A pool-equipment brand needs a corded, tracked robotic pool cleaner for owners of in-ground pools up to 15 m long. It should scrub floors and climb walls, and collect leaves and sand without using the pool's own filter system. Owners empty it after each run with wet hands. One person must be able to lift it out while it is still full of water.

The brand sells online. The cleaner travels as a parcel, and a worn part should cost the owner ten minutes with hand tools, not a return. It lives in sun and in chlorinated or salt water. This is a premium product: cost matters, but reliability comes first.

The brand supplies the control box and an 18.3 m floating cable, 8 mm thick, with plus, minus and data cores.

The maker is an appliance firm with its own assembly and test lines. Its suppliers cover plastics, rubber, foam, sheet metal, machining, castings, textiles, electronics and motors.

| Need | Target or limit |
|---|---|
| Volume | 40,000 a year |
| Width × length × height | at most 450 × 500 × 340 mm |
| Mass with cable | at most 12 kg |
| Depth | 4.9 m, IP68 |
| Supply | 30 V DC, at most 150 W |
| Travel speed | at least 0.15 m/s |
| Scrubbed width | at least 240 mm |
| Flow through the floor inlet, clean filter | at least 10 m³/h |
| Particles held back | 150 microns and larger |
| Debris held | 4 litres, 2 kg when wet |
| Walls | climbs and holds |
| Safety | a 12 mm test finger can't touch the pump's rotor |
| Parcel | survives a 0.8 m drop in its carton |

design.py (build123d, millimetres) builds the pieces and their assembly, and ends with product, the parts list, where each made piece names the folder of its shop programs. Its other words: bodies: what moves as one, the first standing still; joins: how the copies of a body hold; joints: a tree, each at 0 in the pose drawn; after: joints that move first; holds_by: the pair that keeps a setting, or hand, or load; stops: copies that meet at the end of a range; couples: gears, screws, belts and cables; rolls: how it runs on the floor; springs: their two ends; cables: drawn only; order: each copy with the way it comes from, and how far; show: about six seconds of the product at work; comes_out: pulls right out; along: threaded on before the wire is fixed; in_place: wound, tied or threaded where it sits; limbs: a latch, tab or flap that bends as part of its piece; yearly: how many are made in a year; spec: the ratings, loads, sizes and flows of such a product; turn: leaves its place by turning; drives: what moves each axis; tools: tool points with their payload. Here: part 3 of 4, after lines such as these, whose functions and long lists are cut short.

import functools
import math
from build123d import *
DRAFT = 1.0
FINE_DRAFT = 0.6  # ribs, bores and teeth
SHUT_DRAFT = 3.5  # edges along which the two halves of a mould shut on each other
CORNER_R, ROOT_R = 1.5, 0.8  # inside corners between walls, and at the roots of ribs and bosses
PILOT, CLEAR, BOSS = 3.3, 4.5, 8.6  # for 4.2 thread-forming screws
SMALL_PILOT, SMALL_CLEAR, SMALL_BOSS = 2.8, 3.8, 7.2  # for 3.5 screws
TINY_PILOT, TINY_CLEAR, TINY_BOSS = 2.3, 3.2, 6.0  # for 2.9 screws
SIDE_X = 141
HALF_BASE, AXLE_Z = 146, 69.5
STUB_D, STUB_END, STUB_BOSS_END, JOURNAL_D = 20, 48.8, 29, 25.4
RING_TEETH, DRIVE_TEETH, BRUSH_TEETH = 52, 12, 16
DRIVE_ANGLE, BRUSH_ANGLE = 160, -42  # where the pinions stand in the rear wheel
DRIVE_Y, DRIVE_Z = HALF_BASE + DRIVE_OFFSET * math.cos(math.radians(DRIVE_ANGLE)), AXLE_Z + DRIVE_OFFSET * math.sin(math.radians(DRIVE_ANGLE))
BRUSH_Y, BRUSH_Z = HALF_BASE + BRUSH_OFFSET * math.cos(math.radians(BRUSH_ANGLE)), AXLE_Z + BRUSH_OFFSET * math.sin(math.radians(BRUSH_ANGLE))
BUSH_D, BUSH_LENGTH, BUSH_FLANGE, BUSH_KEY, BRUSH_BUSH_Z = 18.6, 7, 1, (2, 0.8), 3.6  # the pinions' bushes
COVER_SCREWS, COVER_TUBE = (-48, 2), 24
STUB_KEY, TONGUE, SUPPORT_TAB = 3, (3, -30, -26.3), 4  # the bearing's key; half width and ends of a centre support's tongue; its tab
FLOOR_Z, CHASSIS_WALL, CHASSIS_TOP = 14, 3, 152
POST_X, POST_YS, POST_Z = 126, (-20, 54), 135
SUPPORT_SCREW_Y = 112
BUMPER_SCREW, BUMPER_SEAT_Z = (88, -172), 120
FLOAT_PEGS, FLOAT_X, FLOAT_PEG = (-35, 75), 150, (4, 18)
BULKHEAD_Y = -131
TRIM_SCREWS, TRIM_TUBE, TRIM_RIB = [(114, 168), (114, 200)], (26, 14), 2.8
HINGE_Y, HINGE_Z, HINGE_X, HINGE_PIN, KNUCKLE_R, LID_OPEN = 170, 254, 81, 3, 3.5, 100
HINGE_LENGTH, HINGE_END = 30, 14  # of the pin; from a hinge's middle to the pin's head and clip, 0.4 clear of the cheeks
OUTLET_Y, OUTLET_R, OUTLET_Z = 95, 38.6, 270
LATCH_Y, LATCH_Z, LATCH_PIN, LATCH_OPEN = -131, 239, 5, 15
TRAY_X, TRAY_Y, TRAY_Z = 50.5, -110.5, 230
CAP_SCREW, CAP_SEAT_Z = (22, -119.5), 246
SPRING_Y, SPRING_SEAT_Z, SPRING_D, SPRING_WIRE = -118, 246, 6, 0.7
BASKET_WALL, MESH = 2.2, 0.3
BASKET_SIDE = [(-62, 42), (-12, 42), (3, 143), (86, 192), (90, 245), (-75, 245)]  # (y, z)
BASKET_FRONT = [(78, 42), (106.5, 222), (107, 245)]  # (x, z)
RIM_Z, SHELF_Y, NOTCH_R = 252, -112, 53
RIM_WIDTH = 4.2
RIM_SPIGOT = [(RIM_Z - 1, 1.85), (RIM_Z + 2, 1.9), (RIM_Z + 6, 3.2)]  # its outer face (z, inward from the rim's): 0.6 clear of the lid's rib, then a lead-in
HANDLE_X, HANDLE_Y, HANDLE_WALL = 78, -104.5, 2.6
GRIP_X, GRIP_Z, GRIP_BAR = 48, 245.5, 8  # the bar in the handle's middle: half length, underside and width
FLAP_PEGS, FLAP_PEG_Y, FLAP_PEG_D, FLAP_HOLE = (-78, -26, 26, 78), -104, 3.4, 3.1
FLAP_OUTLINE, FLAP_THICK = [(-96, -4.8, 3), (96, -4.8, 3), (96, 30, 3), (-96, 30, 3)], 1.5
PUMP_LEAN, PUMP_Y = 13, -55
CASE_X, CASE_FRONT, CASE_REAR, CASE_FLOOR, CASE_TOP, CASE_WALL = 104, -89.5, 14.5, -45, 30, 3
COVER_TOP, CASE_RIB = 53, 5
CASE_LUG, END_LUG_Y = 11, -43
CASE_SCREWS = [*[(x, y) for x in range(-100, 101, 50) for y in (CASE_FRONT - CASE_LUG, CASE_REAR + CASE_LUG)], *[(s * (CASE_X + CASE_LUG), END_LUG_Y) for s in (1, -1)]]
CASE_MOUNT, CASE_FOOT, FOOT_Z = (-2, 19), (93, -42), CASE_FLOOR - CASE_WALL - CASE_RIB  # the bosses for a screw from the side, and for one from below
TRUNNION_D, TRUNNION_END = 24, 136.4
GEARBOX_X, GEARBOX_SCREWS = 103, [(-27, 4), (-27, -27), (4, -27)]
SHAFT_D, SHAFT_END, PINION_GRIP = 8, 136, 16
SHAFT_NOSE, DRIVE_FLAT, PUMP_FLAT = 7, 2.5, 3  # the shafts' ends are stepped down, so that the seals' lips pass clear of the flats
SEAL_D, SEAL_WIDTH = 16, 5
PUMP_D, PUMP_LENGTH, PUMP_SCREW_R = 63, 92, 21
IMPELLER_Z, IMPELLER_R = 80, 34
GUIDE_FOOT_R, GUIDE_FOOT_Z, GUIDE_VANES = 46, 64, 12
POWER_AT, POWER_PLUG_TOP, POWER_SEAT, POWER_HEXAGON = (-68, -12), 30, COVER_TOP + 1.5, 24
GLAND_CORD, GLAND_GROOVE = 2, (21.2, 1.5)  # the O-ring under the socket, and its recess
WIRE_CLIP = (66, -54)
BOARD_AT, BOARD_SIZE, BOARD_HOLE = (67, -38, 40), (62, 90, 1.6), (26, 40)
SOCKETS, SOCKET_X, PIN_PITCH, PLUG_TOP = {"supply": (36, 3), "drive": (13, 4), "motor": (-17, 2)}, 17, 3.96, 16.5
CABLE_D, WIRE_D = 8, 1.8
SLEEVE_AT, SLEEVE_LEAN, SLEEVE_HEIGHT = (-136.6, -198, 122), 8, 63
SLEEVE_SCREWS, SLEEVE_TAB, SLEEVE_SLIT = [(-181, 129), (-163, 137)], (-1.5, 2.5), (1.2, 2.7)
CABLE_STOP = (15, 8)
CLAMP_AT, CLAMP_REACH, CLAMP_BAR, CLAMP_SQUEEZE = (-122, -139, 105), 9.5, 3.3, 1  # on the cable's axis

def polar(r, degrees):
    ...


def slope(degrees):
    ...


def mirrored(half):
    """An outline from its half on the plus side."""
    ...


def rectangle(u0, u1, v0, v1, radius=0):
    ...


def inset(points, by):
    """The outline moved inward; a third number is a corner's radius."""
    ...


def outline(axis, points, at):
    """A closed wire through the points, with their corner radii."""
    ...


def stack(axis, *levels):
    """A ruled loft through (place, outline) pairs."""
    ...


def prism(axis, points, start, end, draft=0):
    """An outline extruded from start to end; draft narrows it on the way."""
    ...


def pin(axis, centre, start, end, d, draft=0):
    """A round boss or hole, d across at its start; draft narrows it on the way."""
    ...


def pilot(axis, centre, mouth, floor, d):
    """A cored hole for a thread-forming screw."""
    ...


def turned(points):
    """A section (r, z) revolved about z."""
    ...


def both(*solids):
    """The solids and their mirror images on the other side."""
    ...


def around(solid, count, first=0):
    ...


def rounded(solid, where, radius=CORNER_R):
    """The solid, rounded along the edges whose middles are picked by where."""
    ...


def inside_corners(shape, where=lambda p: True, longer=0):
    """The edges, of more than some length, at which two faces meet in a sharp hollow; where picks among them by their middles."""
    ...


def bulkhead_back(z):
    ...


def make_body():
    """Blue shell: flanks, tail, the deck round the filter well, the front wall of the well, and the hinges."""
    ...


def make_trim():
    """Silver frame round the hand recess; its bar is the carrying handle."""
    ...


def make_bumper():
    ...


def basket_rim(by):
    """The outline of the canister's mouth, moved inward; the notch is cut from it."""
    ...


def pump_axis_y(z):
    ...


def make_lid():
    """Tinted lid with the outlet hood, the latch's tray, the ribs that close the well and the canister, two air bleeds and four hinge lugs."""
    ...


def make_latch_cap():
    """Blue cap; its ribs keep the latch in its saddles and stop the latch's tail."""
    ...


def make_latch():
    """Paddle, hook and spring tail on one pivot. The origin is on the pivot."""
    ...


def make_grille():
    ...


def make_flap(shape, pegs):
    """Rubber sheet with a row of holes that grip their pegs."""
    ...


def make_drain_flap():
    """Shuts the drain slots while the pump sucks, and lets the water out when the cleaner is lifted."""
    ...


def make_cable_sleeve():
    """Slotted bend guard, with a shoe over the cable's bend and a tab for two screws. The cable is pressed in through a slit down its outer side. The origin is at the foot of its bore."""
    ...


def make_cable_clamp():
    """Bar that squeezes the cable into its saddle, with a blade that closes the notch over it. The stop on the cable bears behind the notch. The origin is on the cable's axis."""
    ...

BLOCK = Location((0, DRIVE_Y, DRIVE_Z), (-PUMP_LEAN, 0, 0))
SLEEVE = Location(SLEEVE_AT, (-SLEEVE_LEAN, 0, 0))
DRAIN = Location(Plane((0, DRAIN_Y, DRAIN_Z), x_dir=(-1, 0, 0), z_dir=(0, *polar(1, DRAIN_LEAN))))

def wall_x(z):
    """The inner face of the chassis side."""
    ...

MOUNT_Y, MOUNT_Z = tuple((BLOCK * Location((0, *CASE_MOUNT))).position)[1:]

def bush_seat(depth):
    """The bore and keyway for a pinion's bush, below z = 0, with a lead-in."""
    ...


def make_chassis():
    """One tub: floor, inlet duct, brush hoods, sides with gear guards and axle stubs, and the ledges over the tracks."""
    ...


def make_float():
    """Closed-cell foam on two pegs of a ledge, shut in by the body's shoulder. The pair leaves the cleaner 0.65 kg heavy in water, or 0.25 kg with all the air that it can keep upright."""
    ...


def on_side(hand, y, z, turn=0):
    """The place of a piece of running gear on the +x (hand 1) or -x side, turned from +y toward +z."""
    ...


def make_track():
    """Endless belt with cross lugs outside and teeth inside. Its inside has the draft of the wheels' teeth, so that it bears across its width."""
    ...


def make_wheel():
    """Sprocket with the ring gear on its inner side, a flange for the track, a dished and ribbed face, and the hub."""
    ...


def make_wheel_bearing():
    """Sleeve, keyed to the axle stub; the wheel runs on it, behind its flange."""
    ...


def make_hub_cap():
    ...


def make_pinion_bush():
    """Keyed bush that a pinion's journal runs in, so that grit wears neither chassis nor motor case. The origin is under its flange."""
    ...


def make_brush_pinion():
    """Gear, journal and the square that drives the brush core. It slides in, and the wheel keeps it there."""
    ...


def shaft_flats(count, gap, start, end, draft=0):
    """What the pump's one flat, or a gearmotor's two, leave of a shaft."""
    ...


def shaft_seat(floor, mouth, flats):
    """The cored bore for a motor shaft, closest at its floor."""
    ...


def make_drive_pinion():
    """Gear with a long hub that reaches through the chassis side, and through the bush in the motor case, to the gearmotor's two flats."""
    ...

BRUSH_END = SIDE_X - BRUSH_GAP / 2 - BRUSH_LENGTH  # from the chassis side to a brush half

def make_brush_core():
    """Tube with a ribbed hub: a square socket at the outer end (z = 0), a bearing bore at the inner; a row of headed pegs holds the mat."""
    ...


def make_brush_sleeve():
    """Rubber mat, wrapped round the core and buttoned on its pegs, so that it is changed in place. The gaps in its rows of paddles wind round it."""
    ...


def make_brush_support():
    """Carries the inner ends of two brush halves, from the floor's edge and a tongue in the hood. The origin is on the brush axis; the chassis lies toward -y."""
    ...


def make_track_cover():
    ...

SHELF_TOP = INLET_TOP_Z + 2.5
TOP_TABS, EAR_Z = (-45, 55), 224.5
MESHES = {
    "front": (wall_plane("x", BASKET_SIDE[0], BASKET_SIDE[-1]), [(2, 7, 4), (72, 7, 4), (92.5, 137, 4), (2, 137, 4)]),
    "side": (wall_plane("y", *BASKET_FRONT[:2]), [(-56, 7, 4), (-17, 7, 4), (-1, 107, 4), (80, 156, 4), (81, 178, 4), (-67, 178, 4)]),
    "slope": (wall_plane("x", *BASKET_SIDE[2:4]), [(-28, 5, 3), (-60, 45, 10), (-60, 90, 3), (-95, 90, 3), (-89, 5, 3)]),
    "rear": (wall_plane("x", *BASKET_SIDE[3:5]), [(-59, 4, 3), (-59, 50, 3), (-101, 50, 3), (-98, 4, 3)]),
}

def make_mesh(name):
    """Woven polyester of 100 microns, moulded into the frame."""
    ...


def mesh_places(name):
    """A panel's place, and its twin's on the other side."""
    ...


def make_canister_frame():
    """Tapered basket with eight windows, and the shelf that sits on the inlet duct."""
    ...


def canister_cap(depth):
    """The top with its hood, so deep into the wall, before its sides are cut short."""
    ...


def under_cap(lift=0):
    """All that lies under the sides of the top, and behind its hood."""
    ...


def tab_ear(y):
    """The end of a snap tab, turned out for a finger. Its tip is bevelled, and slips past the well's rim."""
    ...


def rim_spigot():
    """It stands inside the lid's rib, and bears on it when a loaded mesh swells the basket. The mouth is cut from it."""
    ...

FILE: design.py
def make_canister_top():
    """Rim with its spigot, the hood that turns the water into the basket, the handle, and four snap tabs with a lip behind them."""
    notch, (x, seat) = (0, pump_axis_y(RIM_Z)), BASKET_FRONT[-1]
    wall, under, over = BASKET_SIDE[-1][0] + 0.6, RIM_Z - HANDLE_WALL, RIM_SPIGOT[-1][0] + 1
    with BuildPart() as mouth:
        add([prism("z", basket_rim(5), seat - 1, RIM_Z + 1), prism("z", basket_rim(RIM_WIDTH), seat + BASKET_WALL, over, -DRAFT)])
        add(pin("z", notch, seat - 2, over + 1, 2 * (NOTCH_R + RIM_WIDTH), DRAFT), mode=Mode.SUBTRACT)
    with BuildPart() as keepers:  # ribs that keep the check flap on its pegs
        add([prism("z", rectangle(u - 0.9, u + 0.9, SHELF_Y - 1, FLAP_PEG_Y + 2.8), 232, SHELF_TOP + FLAP_THICK + 0.1, FINE_DRAFT) for u in (peg + math.copysign(4, peg) for peg in FLAP_PEGS)])
        add(canister_cap(BASKET_WALL / 2), mode=Mode.INTERSECT)
    with BuildPart() as handle:  # the fingers pass under its bar, 20 clear of the hood, and curl up through the opening behind it
        add(prism("x", [(HANDLE_Y, under + 0.3), (wall, under), (wall, RIM_Z), (HANDLE_Y + 0.1, RIM_Z, 1)], -HANDLE_X, HANDLE_X))
        add(both(stack("y", (wall, rectangle(HANDLE_X - 2.6, HANDLE_X, 222, under + 1)), (HANDLE_Y + 0.1, rectangle(HANDLE_X - 2.3, HANDLE_X - 0.3, 212, under + 1)))))
        add(both(stack("y", (wall, rectangle(GRIP_X - 1, GRIP_X + 2.9, GRIP_Z - 0.3, under + 1)), (HANDLE_Y + 3, rectangle(GRIP_X - 1, GRIP_X + 2.6, GRIP_Z, under + 1)))))
        bar = lambda y, less: (y, rectangle(-GRIP_X - 2.6, GRIP_X + 2.6, GRIP_Z + less, under + 1))
        add(stack("y", bar(HANDLE_Y + 0.1, 2), bar(HANDLE_Y + 1, 0.6), bar(HANDLE_Y + 3, 0), bar(HANDLE_Y + GRIP_BAR + 0.5, -0.06)))
        add(prism("z", rectangle(-GRIP_X, GRIP_X, HANDLE_Y + GRIP_BAR, wall + 1), GRIP_Z - 1, RIM_Z + 1, -DRAFT), mode=Mode.SUBTRACT)
        add(prism("z", inset(rectangle(-GRIP_X - 3, GRIP_X + 3, HANDLE_Y, HANDLE_Y + GRIP_BAR, 3.6), HANDLE_WALL + 0.2), GRIP_Z + HANDLE_WALL, RIM_Z + 1, -DRAFT), mode=Mode.SUBTRACT)
    with BuildPart() as top:
        add([canister_cap(0), prism("z", basket_rim(0), seat + 2, RIM_Z, DRAFT), rim_spigot(), handle.part])
        add([canister_cap(BASKET_WALL), under_cap(), mouth.part, pin("z", notch, 230, RIM_Z + 2, 2 * NOTCH_R - 1, -DRAFT)], mode=Mode.SUBTRACT)
        add(both(*[prism("x", rectangle(y - 5.3, y + 5.3, 231.9, 239), x - 1, x + 4) for y in TOP_TABS]), mode=Mode.SUBTRACT)
        add(keepers.part)
        for y in TOP_TABS:
            # the lip stands inside the basket's wall, so that a hand can't press the barb out of its tab
            lip = lambda less, lead=0: rectangle(x - 4.7 + less, x - 2.5 - less - lead, y - 14 + 10 * less, y + 14 - 10 * less)
            add(both(stack("z", (seat + 1, lip(0)), (232, lip(0.16)), (229, lip(0.2, 0.9)))))
            grip = lambda v: stack("z", *[(z, rectangle(x + u - 1.6, x + u, v - half, v + half)) for z, u, half in ((230.5, 2.3, 0.5), (EAR_Z, 6.4, 0.6), (EAR_Z - 2.5, 4.8, 0.55))])
            add(both(tab_ear(y).fuse(*[grip(v) for v in range(y - 6, y + 7, 3)])))
    return top.part


def make_check_flap():
    """Lies on the canister's inlet and keeps the dirt in when the pump stops."""
    return make_flap(FLAP_OUTLINE, FLAP_PEGS)


# ---------------------------------------------------------------- motor block
def case_plan(out):
    return inset(rectangle(-CASE_X, CASE_X, CASE_FRONT, CASE_REAR, 2.5), -out)


def toward_case(x, y):
    """The place of a lid screw, with x pointing at the case's wall."""
    return Location((x, y, 0), (0, 0, 90 + math.copysign(90, x) if y == END_LUG_Y else math.copysign(90, -y)))


def case_flange(start, end):
    """The flange of case and cover, with a lug for each screw."""
    return [prism("z", case_plan(9.6), start, end), *[prism("z", rectangle(-4.6, 9, -4.6, 4.6, 2.5), start, end).moved(toward_case(*centre)) for centre in CASE_SCREWS]]


SEAL_CORD, SEAL_GROOVE = 3, (3.4, 4, 2.35)  # the groove's distance from the inside, its width and its depth


def seal_plan(out):
    """The groove's inner wall, whose corners have three cords' radius, moved outward."""
    return inset([(x, y, 3 * SEAL_CORD) for x, y, _ in case_plan(SEAL_GROOVE[0])], -out)


def make_motor_case():
    """Tub for the three motors, with the O-ring's groove and two feet. A trunnion at each end holds a drive shaft's seals and bush in line, and lies in the chassis's saddle."""
    seal_floor, floor = CASE_X + CASE_WALL, CASE_FLOOR - CASE_WALL
    with BuildPart() as case:
        add(prism("z", case_plan(CASE_WALL), CASE_TOP, floor, FINE_DRAFT))
        add(case_flange(CASE_TOP - 4.4, CASE_TOP))
        fillet(inside_corners(case.part, lambda p: p.Z < CASE_TOP - 4), CORNER_R)
        add(both(prism("z", rectangle(CASE_X - 2, CASE_X + CASE_WALL, -36, CASE_REAR), -41, CASE_TOP - 1)))
        add([pin("z", centre, CASE_TOP - 1, CASE_TOP - 15, SMALL_BOSS, DRAFT) for centre in CASE_SCREWS])
        gusset = stack("z", (CASE_TOP - 3, rectangle(2, 9.5, -1.2, 1.2)), (CASE_TOP - 14, rectangle(2.2, 9.5, -1.05, 1.05)), (CASE_TOP - 24, rectangle(8.6, 9.5, -0.9, 0.9)))
        add([gusset.moved(toward_case(*centre)) for centre in CASE_SCREWS])
        less = (TRUNNION_END - CASE_X - 1) * slope(FINE_DRAFT)
        trunnion = turned([(0, CASE_X + 1), (TRUNNION_D / 2, CASE_X + 1), (TRUNNION_D / 2 - less, TRUNNION_END - 0.5), (TRUNNION_D / 2 - less - 0.5, TRUNNION_END), (0, TRUNNION_END)])
        web = prism("x", rectangle(CASE_MOUNT[0] - 1.2, CASE_MOUNT[0] + 1.8, TRUNNION_D / 2 - 2, CASE_MOUNT[1] - 3), CASE_X + 1, TRUNNION_END - 1, FINE_DRAFT)
        add(both(trunnion.rotate(Axis.Y, 90)))
        fillet(inside_corners(case.part, lambda p: math.hypot(p.Y, p.Z) < TRUNNION_D / 2 + 1), CORNER_R)
        add(both(web, pin("x", CASE_MOUNT, CASE_X + 1, wall_x(MOUNT_Z) - 0.15, BOSS + 0.5, FINE_DRAFT)))
        add(rounded(prism("z", case_plan(0), CASE_TOP, CASE_FLOOR, FINE_DRAFT), lambda p: p.Z < CASE_FLOOR + 1), mode=Mode.SUBTRACT)
        # each gearbox sits on three square lands; the rest of its seat has draft
        lands = [(0.1, 13), *[step for z in (4, -11.5, -27) for step in ((0, z + 1.3), (0, z - 1.3), (0.15, z - 1.5))], (-0.05, CASE_FLOOR - 1), (2, CASE_FLOOR - 1), (2, 13)]
        add(both(prism("y", [(GEARBOX_X + u, z) for u, z in lands], -35, CASE_REAR)))
        add(prism("z", seal_plan(SEAL_GROOVE[1]), CASE_TOP - SEAL_GROOVE[2], CASE_TOP + 1) - prism("z", seal_plan(0), CASE_TOP - 4, CASE_TOP + 2), mode=Mode.SUBTRACT)
        add([pilot("z", centre, CASE_TOP + 1, CASE_TOP - 16, SMALL_PILOT) for centre in CASE_SCREWS], mode=Mode.SUBTRACT)
        mouth, r = seal_floor + 2 * SEAL_WIDTH, SEAL_D / 2
        seat = turned([(0, 100), (6.1, 100), (6.1, seal_floor), (r, seal_floor), (r, mouth), (r + 0.5, mouth + 1.5), (r + 0.7, TRUNNION_END), (0, TRUNNION_END)])
        add(both(seat.rotate(Axis.Y, 90), *[pin("x", centre, 100, 110, 4.3) for centre in GEARBOX_SCREWS], pilot("x", CASE_MOUNT, 138, CASE_X + 4, PILOT)), mode=Mode.SUBTRACT)
        add([bush_seat(BUSH_LENGTH + 0.3).moved(trunnion_place(hand)) for hand in HANDS], mode=Mode.SUBTRACT)
        # ribs under the floor, against the water's pressure; the feet, whose pilots end in blind domes
        add([prism("z", rectangle(x - 1.2, x + 1.2, CASE_FRONT, CASE_REAR), floor + 1, FOOT_Z, DRAFT) for x in range(-75, 76, 25)])
        add(prism("z", rectangle(-CASE_X, CASE_X, -40, -37), floor + 1, FOOT_Z, DRAFT))
        fillet(inside_corners(case.part, lambda p: abs(p.Z - floor) < 0.01), ROOT_R)
        add(both(pin("z", CASE_FOOT, floor + 1, FOOT_Z, BOSS + 1.4, DRAFT), pin("z", CASE_FOOT, CASE_FLOOR - 1, FOOT_Z + 17, BOSS + 0.8, DRAFT)))
        add(both(pilot("z", CASE_FOOT, FOOT_Z - 1, FOOT_Z + 14, PILOT)), mode=Mode.SUBTRACT)
        # ribs that steady the pump motor's foot, the desiccant's pocket, and forks that keep the gearmotors' leads down, away from the O-ring
        add([rib.moved(Location((0, PUMP_Y, 0))) for rib in around(prism("z", rectangle(PUMP_D / 2 + 0.3, PUMP_D / 2 + 7, -1, 1), CASE_FLOOR - 1, CASE_FLOOR + 16, FINE_DRAFT), 4, 45)])
        add(prism("z", rectangle(-98, -48, -72, -69.8), CASE_FLOOR - 1, CASE_FLOOR + 25, FINE_DRAFT))
        x, y = WIRE_CLIP
        add(both(*[prism("z", rectangle(x + s * 1.75, x + s * 5.5, y - 1.1, y + 1.1), CASE_FLOOR - 1, CASE_FLOOR + 17, FINE_DRAFT) for s in (1, -1)]))
    return case.part


def board_screws():
    return [(BOARD_AT[0] + a * BOARD_HOLE[0], BOARD_AT[1] + b * BOARD_HOLE[1]) for a in (1, -1) for b in (1, -1)]


def round_pump(r, angles):
    return [(x, y + PUMP_Y) for x, y in (polar(r, a) for a in angles)]


PUMP_SCREWS, GUIDE_SCREWS = round_pump(PUMP_SCREW_R, (45, 135, 225, 315)), round_pump(GUIDE_FOOT_R, (90, 210, 330))
COVER_CEILING = COVER_TOP - CASE_WALL


def make_motor_cover():
    """Deep lid that carries the pump motor, the board, the power socket and the flow guide."""
    top = COVER_TOP + 2 * SEAL_WIDTH
    with BuildPart() as cover:
        add(prism("z", case_plan(CASE_WALL), CASE_TOP, COVER_TOP, 2))
        add(case_flange(CASE_TOP, CASE_TOP + 3.5))
        add(pin("z", (0, PUMP_Y), COVER_TOP - 1, top + 0.5, SEAL_D + 6, DRAFT))
        add([pin("z", centre, COVER_TOP - 1, GUIDE_FOOT_Z, SMALL_BOSS, DRAFT) for centre in GUIDE_SCREWS])
        hexagon = lambda flats: [(POWER_AT[0] + u, POWER_AT[1] + v) for u, v in (polar(flats / math.sqrt(3), a) for a in range(0, 360, 60))]
        add(prism("z", hexagon(POWER_HEXAGON + 4.6), COVER_TOP - 1, POWER_SEAT + 3, DRAFT))
        add(prism("z", case_plan(0), CASE_TOP, COVER_CEILING, 2), mode=Mode.SUBTRACT)
        fillet(inside_corners(cover.part, longer=20), CORNER_R)
        # six ribs reach down into the case and centre the cover on it
        rib = stack("z", (COVER_CEILING + 1, rectangle(-1, 3.6, -1.1, 1.1)), (CASE_TOP, rectangle(-1, 3.2, -0.85, 0.85)))
        tip = stack("z", (CASE_TOP, rectangle(0.1, 3.2, -0.85, 0.85)), (CASE_TOP - 2, rectangle(0.15, 3.15, -0.82, 0.82)), (CASE_TOP - 4.5, rectangle(1.6, 3.1, -0.79, 0.79)))
        add(both(*[(rib + tip).moved(Location((x, y, 0), (0, 0, turn))) for x, y, turn in ((78, CASE_FRONT, 90), (78, CASE_REAR, -90), (CASE_X, END_LUG_Y, 180))]))
        add([prism("z", rectangle(x - 1, x + 1, CASE_FRONT - 1, CASE_REAR + 1), COVER_CEILING + 1, COVER_CEILING - 6, FINE_DRAFT) for x in (-88, -48, -35, 35, 67)])
        add([pin("z", centre, COVER_CEILING + 1, BOARD_AT[2], TINY_BOSS + 0.3, DRAFT) for centre in board_screws()])
        fillet(inside_corners(cover.part, lambda p: abs(p.Z - COVER_CEILING) < 0.01, 50), ROOT_R)
        add([pin("z", centre, BOARD_AT[2] - 1, COVER_CEILING, TINY_PILOT) for centre in board_screws()], mode=Mode.SUBTRACT)
        add([pin("z", centre, COVER_TOP - 0.5, GUIDE_FOOT_Z + 1, SMALL_PILOT) for centre in GUIDE_SCREWS], mode=Mode.SUBTRACT)
        add([pin("z", centre, CASE_TOP - 1, CASE_TOP + 4, SMALL_CLEAR) for centre in CASE_SCREWS], mode=Mode.SUBTRACT)
        add([pin("z", centre, COVER_CEILING - 1, COVER_TOP + 1, 4.3) for centre in PUMP_SCREWS], mode=Mode.SUBTRACT)
        add(turned([(0, 45), (6.1, 45), (6.1, COVER_TOP), (SEAL_D / 2, COVER_TOP), (SEAL_D / 2, top), (SEAL_D / 2 + 0.5, top + 1), (0, top + 1)]).moved(Location((0, PUMP_Y, 0))), mode=Mode.SUBTRACT)
        # for an M16 panel connector: a pocket keeps its hexagon from turning, and its flange seats on the cover, round the O-ring's recess
        add([pin("z", POWER_AT, COVER_CEILING - 1, POWER_SEAT, 16.2), pin("z", POWER_AT, POWER_SEAT - GLAND_GROOVE[1], POWER_SEAT + 1, GLAND_GROOVE[0])], mode=Mode.SUBTRACT)
        add(prism("z", hexagon(POWER_HEXAGON + 0.3), POWER_SEAT, POWER_SEAT + 4, -DRAFT), mode=Mode.SUBTRACT)
    return cover.part


IMPELLER_SEAT = IMPELLER_Z + 16


def blade_slab(below, above, half_span):
    """A twisted plate along x, lying so far below and above the middle of an impeller blade."""
    section = lambda x, angle: (x, [(s * half_span, IMPELLER_Z + 10 + s * half_span * slope(angle) + dz) for s, dz in ((-1, -below), (1, -below), (1, above), (-1, above))])
    return stack("x", section(0.5, -30), section(IMPELLER_R + 6, -9))


def blade_sector(half_angle, radius):
    return prism("z", [(0, 0), polar(radius, -half_angle), (radius * 1.2, 0), polar(radius, half_angle)], 0, 200)


def make_impeller():
    """Three blades; it lifts the water when it turns anticlockwise seen from above."""
    with BuildPart() as blade:
        add(blade_slab(1.2, 1.2, 40))
        add(blade_sector(48, 50), mode=Mode.INTERSECT)
        add(pin("z", (0, 0), 0, 200, 2 * IMPELLER_R), mode=Mode.INTERSECT)
    with BuildPart() as impeller:
        add(turned([(0, IMPELLER_Z), (7.1, IMPELLER_Z), (7.2, IMPELLER_Z + 10), (7.08, IMPELLER_SEAT + 4.5), (4.3, IMPELLER_SEAT + 4.5), (4.3, IMPELLER_SEAT + 3), (0, IMPELLER_SEAT + 3)]))
        add(around(blade.part, 3))
        add([shaft_seat(IMPELLER_SEAT, IMPELLER_Z - 1, 1), pin("z", (0, 0), IMPELLER_SEAT - 1, IMPELLER_SEAT + 4, 4.3)], mode=Mode.SUBTRACT)
    return impeller.part


GUIDE_MOUTH, GUIDE_THROAT = 76, 158


def guide_windows(reach):
    """The intake between the legs, too narrow for a finger."""
    return around(prism("x", mirrored([(4.3 + (GUIDE_MOUTH - COVER_TOP + 1) * slope(SHUT_DRAFT), COVER_TOP - 1), (4.3, GUIDE_MOUTH, 2)]), 30, reach), 15, 102)


def make_flow_guide():
    """Duct round the impeller, on fifteen legs, with twelve vanes in its level top."""
    level = (BLOCK * Location((0, PUMP_Y, 0))).inverse() * Location((0, OUTLET_Y, OUTLET_Z))
    top = level.position.Z
    with BuildPart() as guide:
        add(turned([(IMPELLER_R + 1.6, COVER_TOP), (38.4, COVER_TOP), (38.1, GUIDE_MOUTH + 1), (37, top + 10), (35.1, top + 10), (34.5, GUIDE_THROAT)]))
        add(guide_windows(45), mode=Mode.SUBTRACT)
        half = [(37, 2.3), (39.5, 2.3), (42, 4.5), (GUIDE_FOOT_R + 4.5, 4.5, 3)]
        foot = prism("z", [*half, *[(u, -v, *r) for u, v, *r in half[::-1]]], GUIDE_FOOT_Z, GUIDE_FOOT_Z + 2.5)
        add(around(foot, 3, 90))
        add(around(pin("z", (GUIDE_FOOT_R, 0), GUIDE_FOOT_Z - 1, GUIDE_FOOT_Z + 4, SMALL_CLEAR), 3, 90), mode=Mode.SUBTRACT)
        vane = stack("z", (GUIDE_THROAT, rectangle(3, 35.8, -1, 1)), (top + 10, rectangle(3, 35.8, -0.6, 0.6))) & prism("y", [(3, GUIDE_THROAT), (36, GUIDE_THROAT), (36, top + 1), (22, top - 3, 20), (3, top - 9)], -2, 2)
        add(around(vane, GUIDE_VANES, 15))
        add(turned([(0, top - 10), (2.2, top - 10), (2.4, GUIDE_THROAT), (4.8, GUIDE_THROAT), (4.6, top - 8.5), (3, top - 7.5), (0, top - 7.5)]))
        add(Solid.make_cylinder(60, 40).moved(level), mode=Mode.SUBTRACT)
    return guide.part


def pin_row(ways):
    return [PIN_PITCH * (k - (ways - 1) / 2) for k in range(ways)]


def make_board():
    """Controller: regulator, microcontroller, motion sensor, two bridges and the pump's switch."""
    with BuildPart() as board:
        with BuildSketch():
            RectangleRounded(*BOARD_SIZE[:2], 2)
            with GridLocations(2 * BOARD_HOLE[0], 2 * BOARD_HOLE[1], 2, 2):
                Circle(TINY_CLEAR / 2, mode=Mode.SUBTRACT)
            with Locations(*[(SOCKET_X, y + step) for y, ways in SOCKETS.values() for step in pin_row(ways)]):
                Circle(0.85, mode=Mode.SUBTRACT)
        extrude(amount=BOARD_SIZE[2])
    return board.part


# ---------------------------------------------------------------- bought parts
GEARMOTOR_LENGTH, GEARMOTOR_AT = 81, (-10, -10)


def make_gearmotor():
    """30 V brushed motor on a square spur gearbox, whose shaft stands in one corner; z along the shaft from the gearbox's face."""
    with BuildPart() as unit:
        add(prism("z", rectangle(-35, 12, -35, 12, 6), 0, -26))
        add([pin("z", GEARMOTOR_AT, -26, 3 - GEARMOTOR_LENGTH, 36), pin("z", GEARMOTOR_AT, 3 - GEARMOTOR_LENGTH, -GEARMOTOR_LENGTH, 13), pin("z", (0, 0), 0, 3, 12)])
        add([pin("z", (0, 0), 4, -20, SHAFT_D + 0.06), *[pin("z", centre, 1, -9, 4) for centre in GEARBOX_SCREWS]], mode=Mode.SUBTRACT)
    return unit.part


def motor_shaft(start, shoulder, end, flats, thread):
    with BuildPart() as shaft:
        r, nose = SHAFT_D / 2, SHAFT_NOSE / 2  # a cone of 15 degrees leads the seals up onto the plated land
        add(turned([(0, start), (r, start), (r, shoulder - (r - nose) / slope(15)), (nose, shoulder), (0, shoulder)]))
        add(turned([(0, shoulder), (nose, shoulder), (nose, end - 0.5), (nose - 0.5, end), (0, end)]) & shaft_flats(flats, 0, shoulder, end))
        add(pin("z", (0, 0), end + 1, end - 12, thread), mode=Mode.SUBTRACT)
    return shaft.part


def make_gearmotor_shaft():
    return motor_shaft(-19.9, SHAFT_END - GEARBOX_X - PINION_GRIP - 1, SHAFT_END - GEARBOX_X, 2, 3)


def make_pump_motor():
    """30 V brushed motor: can, magnets and end shields with two 608 ball bearings; z along the shaft from its face."""
    with BuildPart() as motor:
        with BuildSketch(Plane.XZ):
            r, length, bore = PUMP_D / 2, PUMP_LENGTH, SHAFT_D / 2 + 0.03
            Polygon((bore, 2.5), (6, 2.5), (6, 0), (r - 1, 0), (r, -1), (r, 1 - length), (r - 1, -length), (bore, -length), (bore, 8 - length), (r - 2.5, 8 - length),
                    (r - 2.5, -66), (20.5, -66), (20.5, -20), (r - 2.5, -20), (r - 2.5, -10), (bore, -10), align=None)
        revolve(axis=Axis.Z)
        add([pin("z", (x, y - PUMP_Y), 1, -9, 4) for x, y in PUMP_SCREWS], mode=Mode.SUBTRACT)
    return motor.part


def make_pump_armature():
    """Shaft, laminations, windings and commutator."""
    with BuildPart() as armature:
        add(motor_shaft(1 - PUMP_LENGTH, IMPELLER_Z - COVER_CEILING - 1, IMPELLER_SEAT - COVER_CEILING, 1, 4))
        add(turned([(0, -10.1), (6, -10.1), (6, -13), (15, -15), (17, -21), (20, -21), (20, -65), (17, -65), (15, -70), (10, -71), (10, -82), (6, -82), (6, 8.1 - PUMP_LENGTH), (0, 8.1 - PUMP_LENGTH)]))
    return armature.part


def make_shaft_seal():
    r, bore = SEAL_D / 2 + 0.13, SHAFT_D / 2
    with BuildPart() as seal:
        with BuildSketch(Plane.XZ):
            Polygon((bore + 0.6, 0), (r, 0), (r, SEAL_WIDTH), (r - 1.3, SEAL_WIDTH), (r - 1.3, 1.4), (bore + 1.3, 1.4), (bore + 1.3, 4.4), (bore + 0.3, 4.4), (bore - 0.2, 3.4), align=None)
        revolve(axis=Axis.Z)
    return seal.part


def make_case_seal():
    """O-ring as it lies in its groove."""
    with BuildPart() as ring:
        path = outline("z", seal_plan(SEAL_GROOVE[1] / 2), 0)
        with BuildSketch(Plane(path @ 0, z_dir=path % 0)):
            Circle(SEAL_CORD / 2)
        sweep(path=path)
    return ring.part


def make_socket_gasket():
    with BuildPart() as ring:
        Torus(8 + GLAND_CORD / 2, GLAND_CORD / 2)
    return ring.part


def make_screw(d, length, head, high, tip):
    """Pan head with a cross recess; the origin is under the head."""
    with BuildPart() as screw:
        point_r = 0.1 * d if tip > 1 else 0.39 * d
        add(turned([(0, -length), (point_r, -length), (d / 2, tip - length), (d / 2, 0), (head / 2, 0), (head / 2, 0.55 * high), (0.31 * head, high), (0, high)]))
        add(around(stack("z", (high + 0.1, rectangle(-0.27 * head, 0.27 * head, -0.06 * head, 0.06 * head)), (0.4 * high, rectangle(-0.1 * head, 0.1 * head, -0.05 * head, 0.05 * head))), 4)[:2], mode=Mode.SUBTRACT)
    return screw.part


def make_tapping(d, length):
    return make_screw(d, length, 1.9 * d, 0.83 * d, 0.8 * d)


def make_ring(bore, outside, thick):
    with BuildPart() as ring:
        with BuildSketch():
            Circle(outside / 2)
            Circle(bore / 2, mode=Mode.SUBTRACT)
        extrude(amount=thick)
    return ring.part


def make_hexagon(bore, flats, thick):
    with BuildPart() as nut:
        with BuildSketch():
            RegularPolygon(flats / 2, 6, major_radius=False)
            Circle(bore / 2, mode=Mode.SUBTRACT)
        extrude(amount=thick)
    return nut.part


def make_power_socket():
    """Sealed panel connector: an M16 x 1.5 shank, and an M16 x 1 spigot round three pins."""
    with BuildPart() as socket:
        add(make_hexagon(8, POWER_HEXAGON, 3.5))
        add(turned([(0, -11), (8, -11), (8, 12), (5.5, 12), (5.5, 3.5), (0, 3.5)]))
        add(around(pin("z", (2.8, 0), 3, 10, 1.6), 3))
    return socket.part


def make_power_plug():
    """Moulded onto the floating cable; its ring screws onto the socket."""
    with BuildPart() as plug:
        add(turned([(0, 4), (5.4, 4), (5.4, 12), (8, 12), (8, 4), (10.5, 4), (10.5, 16), (7, 17), (5.5, POWER_PLUG_TOP), (0, POWER_PLUG_TOP)]))
        add(around(pin("z", (2.8, 0), 3, 11, 1.64), 3), mode=Mode.SUBTRACT)
    return plug.part


def make_socket(ways):
    """Header with its key wall; the origin is on the board, in the middle of the pins."""
    half = PIN_PITCH * ways / 2
    with BuildPart() as socket:
        add([prism("z", rectangle(-half, half, -4.8, 3.7), 0, 3.2), prism("z", rectangle(1.2 - half, half - 1.2, 2.2, 3.7), 3.2, 9.4)])
        add([pin("z", (x, 0), -3.7, 10.9, 1.6) for x in pin_row(ways)])
    return socket.part


def make_plug(ways):
    half = PIN_PITCH * ways / 2
    with BuildPart() as plug:
        add([prism("z", rectangle(-half, half, -4.4, 2), 3.2, PLUG_TOP), prism("x", [(2, 10), (5.2, 10), (5.2, 15.5), (4.2, 15.5), (4.2, 11.5), (2, 11.5)], -2, 2)])
        add([pin("z", (x, 0), 3, 11.5, 1.56) for x in pin_row(ways)], mode=Mode.SUBTRACT)
    return plug.part


def make_hinge_pin():
    """The origin is under the head."""
    with BuildPart() as hinge_pin:
        add(turned([(0, -HINGE_LENGTH), (HINGE_PIN / 2 - 0.4, -HINGE_LENGTH), (HINGE_PIN / 2, 0.4 - HINGE_LENGTH), (HINGE_PIN / 2, 0), (2.25, 0), (2.25, 1), (0, 1)]))
    return hinge_pin.part


def make_latch_spring():
    return make_ring(SPRING_D - 2 * SPRING_WIRE, SPRING_D, SPRING_SEAT_Z - TRAY_Z)


def make_desiccant():
    with BuildPart() as bag:
        add(prism("x", rectangle(-8.6, 8.6, 0, 45, 7), -24, 24))
    return bag.part


# ---------------------------------------------------------------- places
HANDS = (1, -1)  # left is +x
CORNERS = [(hand, end) for hand in HANDS for end in (1, -1)]  # left rear, left front, right rear, right front
SIDES, CORNER_NAMES = ("left", "right"), ("left rear", "left front", "right rear", "right front")
PUMP = BLOCK * Location((0, PUMP_Y, 0))
BOARD = BLOCK * Location(BOARD_AT, (0, 180, 0))  # it hangs from the cover, parts downward


def facing(at, way):
    """The place of a screw whose head looks that way."""
    return Location(Plane(at, z_dir=way))


def meshing(teeth, angle):
    """How far a pinion is turned when it stands at that angle in a wheel."""
    return angle - angle * RING_TEETH / teeth

def brush_place(hand, end):
    angle, teeth = (BRUSH_ANGLE, -2) if end > 0 else (180 - BRUSH_ANGLE, 4)
    return on_side(hand, end * BRUSH_Y, BRUSH_Z, meshing(BRUSH_TEETH, angle) + teeth * 360 / BRUSH_TEETH)


def brush_bush_place(hand, end):
    return on_side(hand, end * BRUSH_Y, BRUSH_Z, 90) * up(BRUSH_BUSH_Z)


def trunnion_place(hand):
    """The end of a trunnion, in the motor block."""
    return Location(Plane((hand * TRUNNION_END, 0, 0), x_dir=(0, 0, 1), z_dir=(hand, 0, 0)))


def drive_place(hand):
    return on_side(hand, DRIVE_Y, DRIVE_Z, meshing(DRIVE_TEETH, DRIVE_ANGLE))


def wheel_place(hand, end):
    return on_side(hand, end * HALF_BASE, AXLE_Z)


def gearmotor_place(hand):
    return BLOCK * Location(Plane((hand * GEARBOX_X, 0, 0), x_dir=(0, 1, 0) if hand > 0 else (0, 0, 1), z_dir=(hand, 0, 0)))


def socket_place(name):
    return BOARD * Location((SOCKET_X, SOCKETS[name][0], BOARD_SIZE[2]), (0, 0, 90))


def up(z):
    return Location((0, 0, z))


if __name__ == "__main__":
    wheel, bearing, hub_cap, track, track_cover = make_wheel(), make_wheel_bearing(), make_hub_cap(), make_track(), make_track_cover()
    brush_pinion, brush_core, brush_sleeve, support, drive_pinion = make_brush_pinion(), make_brush_core(), make_brush_sleeve(), make_brush_support(), make_drive_pinion()
    gearmotor, gearmotor_shaft, seal, hinge_pin, foam = make_gearmotor(), make_gearmotor_shaft(), make_shaft_seal(), make_hinge_pin(), make_float()
    screw, long_screw, case_screw, guide_screw, small_screw = (make_tapping(*size) for size in ((4.2, 16), (4.2, 45), (3.5, 16), (3.5, 13), (2.9, 9.5)))
    upper_screw = make_tapping(4.2, 32)
    sealing_screw, pinion_screw, toothed_washer = make_screw(4, 10, 8, 3.1, 0.48), make_screw(3, 10, 5.6, 2.4, 0.36), make_ring(3.2, 6, 0.5)
    meshes, bush, clip, sleeve_washer = {name: make_mesh(name) for name in MESHES}, make_pinion_bush(), make_ring(HINGE_PIN - 0.04, 6, 0.8), make_ring(3.7, 9, 0.8)
    assembly = Compound(children=[
        Location() * make_chassis(),  # Chassis-1
        Location() * make_body(),  # Body-1
        Location() * make_trim(),  # Front trim-1
        Location() * make_bumper(),  # Bumper-1
        Location() * make_grille(),  # Rear grille-1
        DRAIN * make_drain_flap(),  # Drain flap-1
        SLEEVE * make_cable_sleeve(),  # Cable sleeve-1
        Location() * make_lid(),  # Lid-1
        Location() * make_latch_cap(),  # Latch cap-1
        Location((0, LATCH_Y, LATCH_Z)) * make_latch(),  # Latch-1
        Location((0, SPRING_Y, TRAY_Z)) * make_latch_spring(),  # Latch spring-1
        *[facing((hand * (HINGE_X - HINGE_END), HINGE_Y, HINGE_Z), (-hand, 0, 0)) * hinge_pin for hand in HANDS],  # Hinge pin
        *[facing((hand * (HINGE_X + HINGE_END), HINGE_Y, HINGE_Z), (hand, 0, 0)) * clip for hand in HANDS],  # Pin clip
        *[on_side(hand, 0, AXLE_Z) * track for hand in HANDS],  # Track
        *[on_side(hand, 0, AXLE_Z) * track_cover for hand in HANDS],  # Track cover
        *[wheel_place(*corner) * wheel for corner in CORNERS],  # Wheel
        *[wheel_place(*corner) * bearing for corner in CORNERS],  # Wheel bearing
        *[wheel_place(*corner) * hub_cap for corner in CORNERS],  # Hub cap
        *[brush_place(*corner) * brush_pinion for corner in CORNERS],  # Brush pinion
        *[brush_place(*corner) * up(-BRUSH_END) * brush_core for corner in CORNERS],  # Brush core
        *[brush_place(*corner) * up(-BRUSH_END) * brush_sleeve for corner in CORNERS],  # Brush sleeve
        *[Location((0, end * BRUSH_Y, BRUSH_Z), (0, 0, 90 - 90 * end)) * support for end in (1, -1)],  # Brush support
        *[drive_place(hand) * drive_pinion for hand in HANDS],  # Drive pinion
        *[brush_bush_place(*corner) * bush for corner in CORNERS],  # Pinion bush
        *[BLOCK * trunnion_place(hand) * bush for hand in HANDS],  # Pinion bush
        *[Location((hand * FLOAT_X, sum(FLOAT_PEGS) / 2, CHASSIS_TOP), (0, 0, 90 - 90 * hand)) * foam for hand in HANDS],  # Float
        Location() * make_canister_frame(),  # Canister frame-1
        Location() * make_canister_top(),  # Canister top-1
        Location((0, FLAP_PEG_Y, SHELF_TOP)) * make_check_flap(),  # Check flap-1
        *[place * meshes["front"] for place in mesh_places("front")],  # Front mesh
        *[place * meshes["side"] for place in mesh_places("side")],  # Side mesh
        *[place * meshes["slope"] for place in mesh_places("slope")],  # Slope mesh
        *[place * meshes["rear"] for place in mesh_places("rear")],  # Rear mesh
        BLOCK * make_motor_case(),  # Motor case-1
        BLOCK * make_motor_cover(),  # Motor cover-1
        BLOCK * up(CASE_TOP - SEAL_GROOVE[2] / 2) * make_case_seal(),  # Case seal-1
        *[gearmotor_place(hand) * gearmotor for hand in HANDS],  # Gearmotor
        *[drive_place(hand) * up(GEARBOX_X - SIDE_X) * gearmotor_shaft for hand in HANDS],  # Gearmotor shaft
        PUMP * up(COVER_CEILING) * make_pump_motor(),  # Pump motor-1
        PUMP * up(COVER_CEILING) * make_pump_armature(),  # Pump armature-1
        *[drive_place(hand) * up(CASE_X + CASE_WALL + k * SEAL_WIDTH - SIDE_X) * seal for hand in HANDS for k in (0, 1)],  # Shaft seal
        *[PUMP * up(COVER_TOP + k * SEAL_WIDTH) * seal for k in (0, 1)],  # Shaft seal
        PUMP * make_impeller(),  # Impeller-1
        PUMP * make_flow_guide(),  # Flow guide-1
        BOARD * make_board(),  # Control board-1
        socket_place("supply") * make_socket(3),  # Supply socket-1
        socket_place("supply") * make_plug(3),  # Supply plug-1
        socket_place("drive") * make_socket(4),  # Drive socket-1
        socket_place("drive") * make_plug(4),  # Drive plug-1
        socket_place("motor") * make_socket(2),  # Motor socket-1
        socket_place("motor") * make_plug(2),  # Motor plug-1
        BLOCK * Location((*POWER_AT, POWER_SEAT - GLAND_GROOVE[1] / 2)) * make_socket_gasket(),  # Socket gasket-1
        BLOCK * Location((*POWER_AT, POWER_SEAT)) * make_power_socket(),  # Power socket-1
        BLOCK * Location((*POWER_AT, POWER_SEAT)) * make_power_plug(),  # Power plug-1
        facing((CLAMP_AT[0], BULKHEAD_Y + 2.65, CLAMP_AT[2]), (0, 1, 0)) * make_ring(CABLE_D, *CABLE_STOP),  # Cable stop-1
        BLOCK * Location((*POWER_AT, COVER_CEILING - 5)) * make_hexagon(16, 20, 5),  # Socket nut-1
        Location(CLAMP_AT) * make_cable_clamp(),  # Cable clamp-1
        BLOCK * Location((-73, -80.4, CASE_FLOOR)) * make_desiccant(),  # Desiccant-1
        *[wheel_place(*corner) * up(STUB_END + 2.5) * long_screw for corner in CORNERS],  # Wheel screw
        *[facing((hand * POST_X, y, POST_Z - 3), (0, 0, -1)) * screw for hand in HANDS for y in POST_YS],  # Body screw
        *[facing((hand * SIDE_X, MOUNT_Y, MOUNT_Z), (hand, 0, 0)) * screw for hand in HANDS],  # Block screw
        *[BLOCK * facing((hand * CASE_FOOT[0], CASE_FOOT[1], FOOT_Z - CHASSIS_WALL), (0, 0, -1)) * screw for hand in HANDS],  # Block screw
        *[facing((0, end * SUPPORT_SCREW_Y, FLOOR_Z - SUPPORT_TAB), (0, 0, -1)) * screw for end in (1, -1)],  # Support screw
        *[Location((hand * BUMPER_SCREW[0], BUMPER_SCREW[1], BUMPER_SEAT_Z + 2.5)) * screw for hand in HANDS],  # Bumper screw
        *[facing((hand * wall_x(AXLE_Z - 4), y, AXLE_Z), (-hand, 0, 0)) * long_screw for hand in HANDS for y in COVER_SCREWS],  # Track cover screw
        *[facing((hand * TRIM_SCREWS[0][0], bulkhead_back(TRIM_SCREWS[0][1] + 4), TRIM_SCREWS[0][1]), (0, 1, 0)) * long_screw for hand in HANDS],  # Lower trim screw
        *[facing((hand * TRIM_SCREWS[1][0], bulkhead_back(TRIM_SCREWS[1][1] + 4), TRIM_SCREWS[1][1]), (0, 1, 0)) * upper_screw for hand in HANDS],  # Upper trim screw
        *[BLOCK * Location((*centre, CASE_TOP + 3.5)) * case_screw for centre in CASE_SCREWS],  # Case screw
        *[BLOCK * Location((*centre, GUIDE_FOOT_Z + 2.5)) * guide_screw for centre in GUIDE_SCREWS],  # Guide screw
        *[facing((SLEEVE_AT[0] + SLEEVE_TAB[1], *centre), (1, 0, 0)) * sleeve_washer for centre in SLEEVE_SCREWS],  # Sleeve washer
        *[facing((SLEEVE_AT[0] + SLEEVE_TAB[1] + 0.8, *centre), (1, 0, 0)) * case_screw for centre in SLEEVE_SCREWS],  # Sleeve screw
        *[Location(CLAMP_AT) * Location((hand * CLAMP_REACH, 0, CABLE_D / 2 - CLAMP_SQUEEZE + CLAMP_BAR)) * guide_screw for hand in HANDS],  # Clamp screw
        *[BLOCK * facing((*centre, BOARD_AT[2] - BOARD_SIZE[2]), (0, 0, -1)) * small_screw for centre in board_screws()],  # Board screw
        *[facing((hand * CAP_SCREW[0], CAP_SCREW[1], CAP_SEAT_Z - 2.5), (0, 0, -1)) * small_screw for hand in HANDS],  # Cap screw
        *[BLOCK * facing((hand * (CASE_X + CASE_WALL), *centre), (hand, 0, 0)) * sealing_screw for hand in HANDS for centre in GEARBOX_SCREWS],  # Sealing screw
        *[BLOCK * Location((*centre, COVER_TOP)) * sealing_screw for centre in PUMP_SCREWS],  # Sealing screw
        PUMP * up(IMPELLER_SEAT + 3) * make_ring(4.3, 8, 0.5),  # Impeller washer-1
        PUMP * up(IMPELLER_SEAT + 3.5) * sealing_screw,  # Impeller screw-1
        *[drive_place(hand) * up(SHAFT_END - SIDE_X + 2.5) * toothed_washer for hand in HANDS],  # Toothed washer
        *[drive_place(hand) * up(SHAFT_END - SIDE_X + 3) * pinion_screw for hand in HANDS],  # Pinion screw
    ])


def copies(name, *numbers):
    return [f"{name}-{n}" for n in numbers]


def all_of(name, count):
    return copies(name, *range(1, count + 1))


def made(folder, material, finish, **more):
    return {"folder": folder, "material": material, "finish": finish, **more}


def stainless(size):
    return {"bought": size, "material": "stainless steel 316", "finish": "stainless steel"}


def tapped(d, pitch, centres, top, depth):
    return [{"male": False, "d": d, "pitch": pitch, "from": [*centre, top], "to": [*centre, top - depth]} for centre in centres]


def spot(place, *at):
    return [round(v, 2) for v in (place * Location(at)).position]


def way(place, *direction):
    return [round(v, 4) for v in (place * Location(direction)).position - place.position]


def lead(d, finish, *stops):
    return {"d": d, "finish": finish, "through": [["chassis", spot(place, *at), way(place, *direction)] for place, at, direction in stops]}


def wires(name, finishes, *stops, shift=0):
    """The cores from one plug, side by side, so many ways off its middle; a stop in the motor block is a point, a direction and the way they are spread."""
    y = SOCKETS[name][0] + shift * PIN_PITCH
    start = ((BOARD_AT[0] - SOCKET_X, BOARD_AT[1] + y, BOARD_AT[2] - BOARD_SIZE[2] - PLUG_TOP), (0, 0, -1), (0, 1, 0))
    return [lead(WIRE_D, finish, *[(BLOCK, Vector(at) + Vector(spread) * step, direction) for at, direction, spread in (start, *stops)]) for step, finish in zip(pin_row(len(finishes)), finishes)]


def put(names, direction, travel):
    return {"put": names, "from": list(direction), "travel": travel}


BLUE, BLACK, SILVER = "#1d3166 plastic", "#19191b plastic", "#a9a9ab paint"
GEARMOTOR, PUMP_MOTOR = "DC gear motor 30 V 20 W, 40:1, 120 rpm, hard-chromed shaft", "DC motor 30 V 90 W 2800 rpm, 63 mm, two 608 ball bearings, hard-chromed shaft"
NYLON, RED, DARK = {"material": "PA6", "finish": "#efeade plastic", "grams": 1}, "#c0281e rubber", "black rubber"
PUMP_UP, PUMP_DOWN, X, WORLD = way(BLOCK, 0, 0, 1), way(BLOCK, 0, 0, -1), [1, 0, 0], Location()
MESH_COPIES = [f"{name.capitalize()} mesh-{n}" for name in MESHES for n in (1, 2)]
LEAD_X, CAN_TOP = GEARBOX_X - GEARMOTOR_LENGTH + 9, GEARMOTOR_AT[1] + 18  # where a gearmotor's leads leave its can
CONNECTORS = [name.capitalize() for name in SOCKETS]

product = {
    "name": "Tracked robotic pool cleaner",
    "yearly": 40000,
    "pieces": {
        "Chassis": made("chassis", "ABS", BLACK),
        "Body": made("body", "ASA", BLUE),
        "Front trim": made("front_trim", "ABS", SILVER),
        "Bumper": made("bumper", "ASA", BLUE),
        "Rear grille": made("rear_grille", "ASA", "#8b8d90 plastic"),
        "Drain flap": made("drain_flap", "rubber EPDM", "black rubber"),
        "Cable sleeve": made("cable_sleeve", "TPU", BLACK),
        "Cable clamp": made("cable_clamp", "PP-GF30", BLACK),
        "Float": made("float", "foam", "#2a2a2c foam"),
        "Lid": made("lid", "PC", "#1c1d20 clear plastic"),
        "Latch cap": made("latch_cap", "ASA", "#1459b8 plastic"),
        "Latch": made("latch", "acetal (POM)", "#c4c4c4 plastic"),
        "Latch spring": made("latch_spring", "stainless steel 304", "stainless steel"),
        "Track": made("track", "TPU", "#262626 plastic"),
        "Track cover": made("track_cover", "PP", BLACK),
        "Wheel": made("wheel", "PP-GF30", BLACK),
        "Wheel bearing": made("wheel_bearing", "acetal (POM)", "#eeeeea plastic"),
        "Hub cap": made("hub_cap", "ASA", "#3a3b3d plastic"),
        "Brush pinion": made("brush_pinion", "acetal (POM)", "#eeeeea plastic"),
        "Brush core": made("brush_core", "PP", BLACK),
        "Brush sleeve": made("brush_sleeve", "rubber EPDM", "#a6a9b2 rubber"),
        "Brush support": made("brush_support", "acetal (POM)", BLACK),
        "Drive pinion": made("drive_pinion", "acetal (POM)", "#eeeeea plastic"),
        "Pinion bush": made("pinion_bush", "HDPE", BLACK),
        "Canister frame": made("canister_frame", "PP", BLACK),
        "Canister top": made("canister_top", "PP", BLACK),
        "Check flap": made("check_flap", "rubber EPDM", "black rubber"),
        **{f"{name.capitalize()} mesh": made(f"{name}_mesh", "fabric", "#dcdcdc fabric") for name in MESHES},  # woven polyester
        "Motor case": made("motor_case", "PP-GF30", BLACK),
        "Motor cover": made("motor_cover", "PP-GF30", BLACK),
        "Impeller": made("impeller", "PP-GF30", "#2c2c2e plastic"),
        "Flow guide": made("flow_guide", "PP", BLACK),
        "Control board": made("control_board", "FR4", "#1b6b3a plastic"),
        "Supply socket": {"bought": "JST VH header B3P-VH, 10 A", **NYLON},
        "Supply plug": {"bought": "JST VH plug VHR-3N, 10 A", **NYLON},
        "Drive socket": {"bought": "JST VH header B4P-VH, 10 A", **NYLON},
        "Drive plug": {"bought": "JST VH plug VHR-4N, 10 A", **NYLON},
        "Motor socket": {"bought": "JST VH header B2P-VH, 10 A", **NYLON},
        "Motor plug": {"bought": "JST VH plug VHR-2N, 10 A", **NYLON},
        "Gearmotor": {"bought": GEARMOTOR, "material": "steel", "finish": "zinc steel", "grams": 460, "threads": tapped(4, 0.7, GEARBOX_SCREWS, 0, 9)},
        "Gearmotor shaft": {"bought": GEARMOTOR, "material": "stainless steel 316", "finish": "stainless steel", "grams": 20, "threads": tapped(3, 0.5, [(0, 0)], SHAFT_END - GEARBOX_X, 12)},
        "Pump motor": {"bought": PUMP_MOTOR, "material": "steel", "finish": "black paint", "grams": 720, "threads": tapped(4, 0.7, [(x, y - PUMP_Y) for x, y in PUMP_SCREWS], 0, 9)},
        "Pump armature": {"bought": PUMP_MOTOR, "material": "stainless steel 316", "finish": "stainless steel", "grams": 430, "threads": tapped(4, 0.7, [(0, 0)], IMPELLER_SEAT - COVER_CEILING, 12)},  # only its shaft is stainless
        "Shaft seal": {"bought": "radial shaft seal 8 x 16 x 5 NBR, pressure type for 3 bar at 3000 rpm, stainless spring", "material": "rubber NBR", "finish": "black rubber", "grams": 2},  # each pair is packed with silicone grease
        "Case seal": {"bought": "O-ring 200 x 3 EPDM", "material": "rubber EPDM", "finish": "black rubber", "grams": 5},
        "Power socket": {"bought": "DC power inlet socket M16 IP68, 3 pins, 10 A", "material": "PBT-GF30", "finish": BLACK, "grams": 9,
                         "threads": [{"male": True, "d": 16, "pitch": pitch, "from": [0, 0, start], "to": [0, 0, end]} for pitch, start, end in ((1.5, 0, -11), (1, 3.5, 12))]},
        "Power plug": {"bought": "DC power plug M16 IP68, 3 pins, 10 A, on the supply lead", "material": "PA6", "finish": BLACK, "grams": 12, "threads": tapped(16, 1, [(0, 0)], 12, 8)},
        "Socket gasket": {"bought": "O-ring 16 x 2 EPDM", "material": "rubber EPDM", "finish": "black rubber", "grams": 0.2},
        "Socket nut": {"bought": "locknut M16 x 1.5", "material": "PBT-GF30", "finish": BLACK, "grams": 1, "threads": tapped(16, 1.5, [(0, 0)], 5, 5)},
        "Cable stop": {"bought": "strain relief collar 15 x 8, moulded on the supply lead", "material": "PVC", "finish": BLACK, "grams": 1.4},
        "Desiccant": {"bought": "silica gel bag 25 g", "material": "felt", "finish": "#c9a877 fabric", "grams": 25},  # beads in a soft bag
        "Hinge pin": {**stainless("headed pin 3 x 30"), "grams": 1.8},
        "Pin clip": {**stainless("push-on retaining clip for 3 mm"), "grams": 0.1},
        **{f"{name} screw": stainless("TAPPING 4.2x16") for name in ("Body", "Block", "Support", "Bumper")},
        **{f"{name} screw": stainless("TAPPING 4.2x45") for name in ("Wheel", "Track cover", "Lower trim")},
        "Upper trim screw": stainless("TAPPING 4.2x32"),
        **{f"{name} screw": stainless("TAPPING 3.5x16") for name in ("Case", "Sleeve")},
        **{f"{name} screw": stainless("TAPPING 3.5x13") for name in ("Guide", "Clamp")},
        "Sleeve washer": {**stainless("captive washer 3.7 x 9 x 0.8"), "grams": 0.3},
        "Board screw": stainless("TAPPING 2.9x9.5"),
        "Cap screw": stainless("TAPPING 2.9x9.5"),
        "Sealing screw": {**stainless("pan head sealing screw M4 x 10, O-ring under the head, nylon locking patch"), "grams": 2, "threads": [{"male": True, "d": 4, "pitch": 0.7, "from": [0, 0, 0], "to": [0, 0, -10]}]},
        "Impeller screw": stainless("ISO7045 M4x10"),
        "Impeller washer": {**stainless("toothed lock washer DIN 6798 4.3"), "grams": 0.15},
        "Pinion screw": stainless("ISO7045 M3x10"),
        "Toothed washer": {**stainless("toothed lock washer DIN 6798 3.2"), "grams": 0.1},
    },
    "bodies": {
        "chassis": ["Chassis-1"],
        **{f"{side} pinion": [f"{name}-{n}" for name in ("Gearmotor shaft", "Drive pinion", "Toothed washer", "Pinion screw")] for n, side in enumerate(SIDES, 1)},
        **{f"{corner} wheel": [f"Wheel-{n}", f"Hub cap-{n}"] for n, corner in enumerate(CORNER_NAMES, 1)},
        **{f"{corner} brush": [f"Brush {name}-{n}" for name in ("pinion", "core", "sleeve")] for n, corner in enumerate(CORNER_NAMES, 1)},
        "impeller": ["Pump armature-1", "Impeller-1", "Impeller washer-1", "Impeller screw-1"],
        "lid": ["Lid-1", "Latch cap-1", "Latch spring-1", *all_of("Cap screw", 2), *all_of("Hinge pin", 2), *all_of("Pin clip", 2)],
        "latch": ["Latch-1"],
        "canister": ["Canister frame-1", "Canister top-1", "Check flap-1", *MESH_COPIES],
    },
    "joins": [
        *[[f"Hub cap-{n}", f"Wheel-{n}", "snap"] for n in range(1, 5)],
        *[[f"Brush sleeve-{n}", f"Brush core-{n}", "snap"] for n in range(1, 5)],  # buttoned over the heads of the core's pegs
        *[[f"Pin clip-{n}", f"Hinge pin-{n}", "clamp"] for n in (1, 2)],
        *[[name, "Chassis-1", "press"] for name in all_of("Float", 2)],
        *[[f"Shaft seal-{n}", "Motor case-1" if n < 5 else "Motor cover-1", "press"] for n in range(1, 7)],
        *[[f"Pinion bush-{n}", "Chassis-1" if n < 5 else "Motor case-1", "press"] for n in range(1, 7)],
        *[[name, "Canister frame-1", "overmould"] for name in MESH_COPIES],
        *[[f"{kind} socket-1", "Control board-1", "solder"] for kind in CONNECTORS],
        *[[f"{kind} plug-1", f"{kind} socket-1", "press"] for kind in CONNECTORS],  # each plug also latches on its header
        ["Rear grille-1", "Body-1", "snap"],
        ["Canister top-1", "Canister frame-1", "snap"],
        ["Check flap-1", "Canister frame-1", "press"],
        ["Drain flap-1", "Body-1", "press"],
        ["Desiccant-1", "Motor case-1", "press"],  # tucked into its pocket
    ],
    "joints": [
        *[{"name": f"{side} pinion", "type": "hinge", "on": "chassis", "moves": f"{side} pinion", "at": [hand * SIDE_X, DRIVE_Y, DRIVE_Z], "axis": X} for side, hand in zip(SIDES, HANDS)],
        *[{"name": f"{name} wheel", "type": "hinge", "on": "chassis", "moves": f"{name} wheel", "at": [hand * (SIDE_X + 30), end * HALF_BASE, AXLE_Z], "axis": X} for name, (hand, end) in zip(CORNER_NAMES, CORNERS)],
        *[{"name": f"{name} brush", "type": "hinge", "on": "chassis", "moves": f"{name} brush", "at": [hand * SIDE_X, end * BRUSH_Y, BRUSH_Z], "axis": X} for name, (hand, end) in zip(CORNER_NAMES, CORNERS)],
        {"name": "impeller", "type": "hinge", "on": "chassis", "moves": "impeller", "at": spot(PUMP, 0, 0, COVER_CEILING), "axis": PUMP_UP},
        {"name": "lid", "type": "hinge", "on": "chassis", "moves": "lid", "at": [0, HINGE_Y, HINGE_Z], "axis": [-1, 0, 0], "range": [0, LID_OPEN], "after": {"latch": LATCH_OPEN}, "holds_by": "hand"},
        {"name": "latch", "type": "hinge", "on": "lid", "moves": "latch", "at": [0, LATCH_Y, LATCH_Z], "axis": [-1, 0, 0], "range": [0, LATCH_OPEN]},
        {"name": "canister", "type": "slide", "on": "chassis", "moves": "canister", "at": [0, 0, RIM_Z], "axis": [0, 0, 1], "range": [0, 230], "comes_out": True, "holds_by": "hand", "after": {"latch": LATCH_OPEN, "lid": LID_OPEN}},
    ],
    "stops": [
        {"joint": "lid", "at": 0, "between": ["Lid-1", "Body-1"]},
        {"joint": "lid", "at": LID_OPEN, "between": ["Lid-1", "Body-1"]},
        {"joint": "latch", "at": 0, "between": ["Latch-1", "Latch cap-1"]},
        {"joint": "latch", "at": LATCH_OPEN, "between": ["Latch-1", "Lid-1"]},
        {"joint": "canister", "at": 0, "between": ["Canister frame-1", "Chassis-1"]},
    ],
    "couples": [
        *[{"follows": f"{side} pinion", "drive": f"{side} rear wheel", "ratio": RING_TEETH / DRIVE_TEETH, "between": [f"Drive pinion-{n}", f"Wheel-{2 * n - 1}"]} for n, side in enumerate(SIDES, 1)],
        *[{"follows": f"{side} front wheel", "drive": f"{side} rear wheel", "between": [f"Wheel-{2 * n}", f"Wheel-{2 * n - 1}"], "belt": f"Track-{n}"} for n, side in enumerate(SIDES, 1)],
        *[{"follows": f"{name} brush", "drive": f"{name} wheel", "ratio": RING_TEETH / BRUSH_TEETH, "between": [f"Brush pinion-{n}", f"Wheel-{n}"]} for n, name in enumerate(CORNER_NAMES, 1)],
    ],
    # Each track: 120 rpm at the pinion is 28 rpm at the wheel and 0.2 m/s; 0.9 N m there is 3.5 N m at the wheel, after losses.
    "drives": [
        *[{"joint": f"{side} rear wheel", "by": [f"Gearmotor-{n}", f"Gearmotor shaft-{n}"], "rated": 3.5, "peak": 9, "speed": 166} for n, side in enumerate(SIDES, 1)],
        {"joint": "impeller", "by": ["Pump motor-1", "Pump armature-1"], "rated": 0.25, "peak": 0.37, "speed": 16800},
    ],
    "rolls": {"along": [0, -1, 0], "wheels": [[f"{side} rear wheel", f"Wheel-{2 * n - 1}"] for n, side in enumerate(SIDES, 1)]},  # the wheels run inside the tracks, which lie on the floor
    "tools": [{"on": "Canister frame-1", "at": [0, -20, 130], "payload_kg": 2}],  # four litres of wet leaves
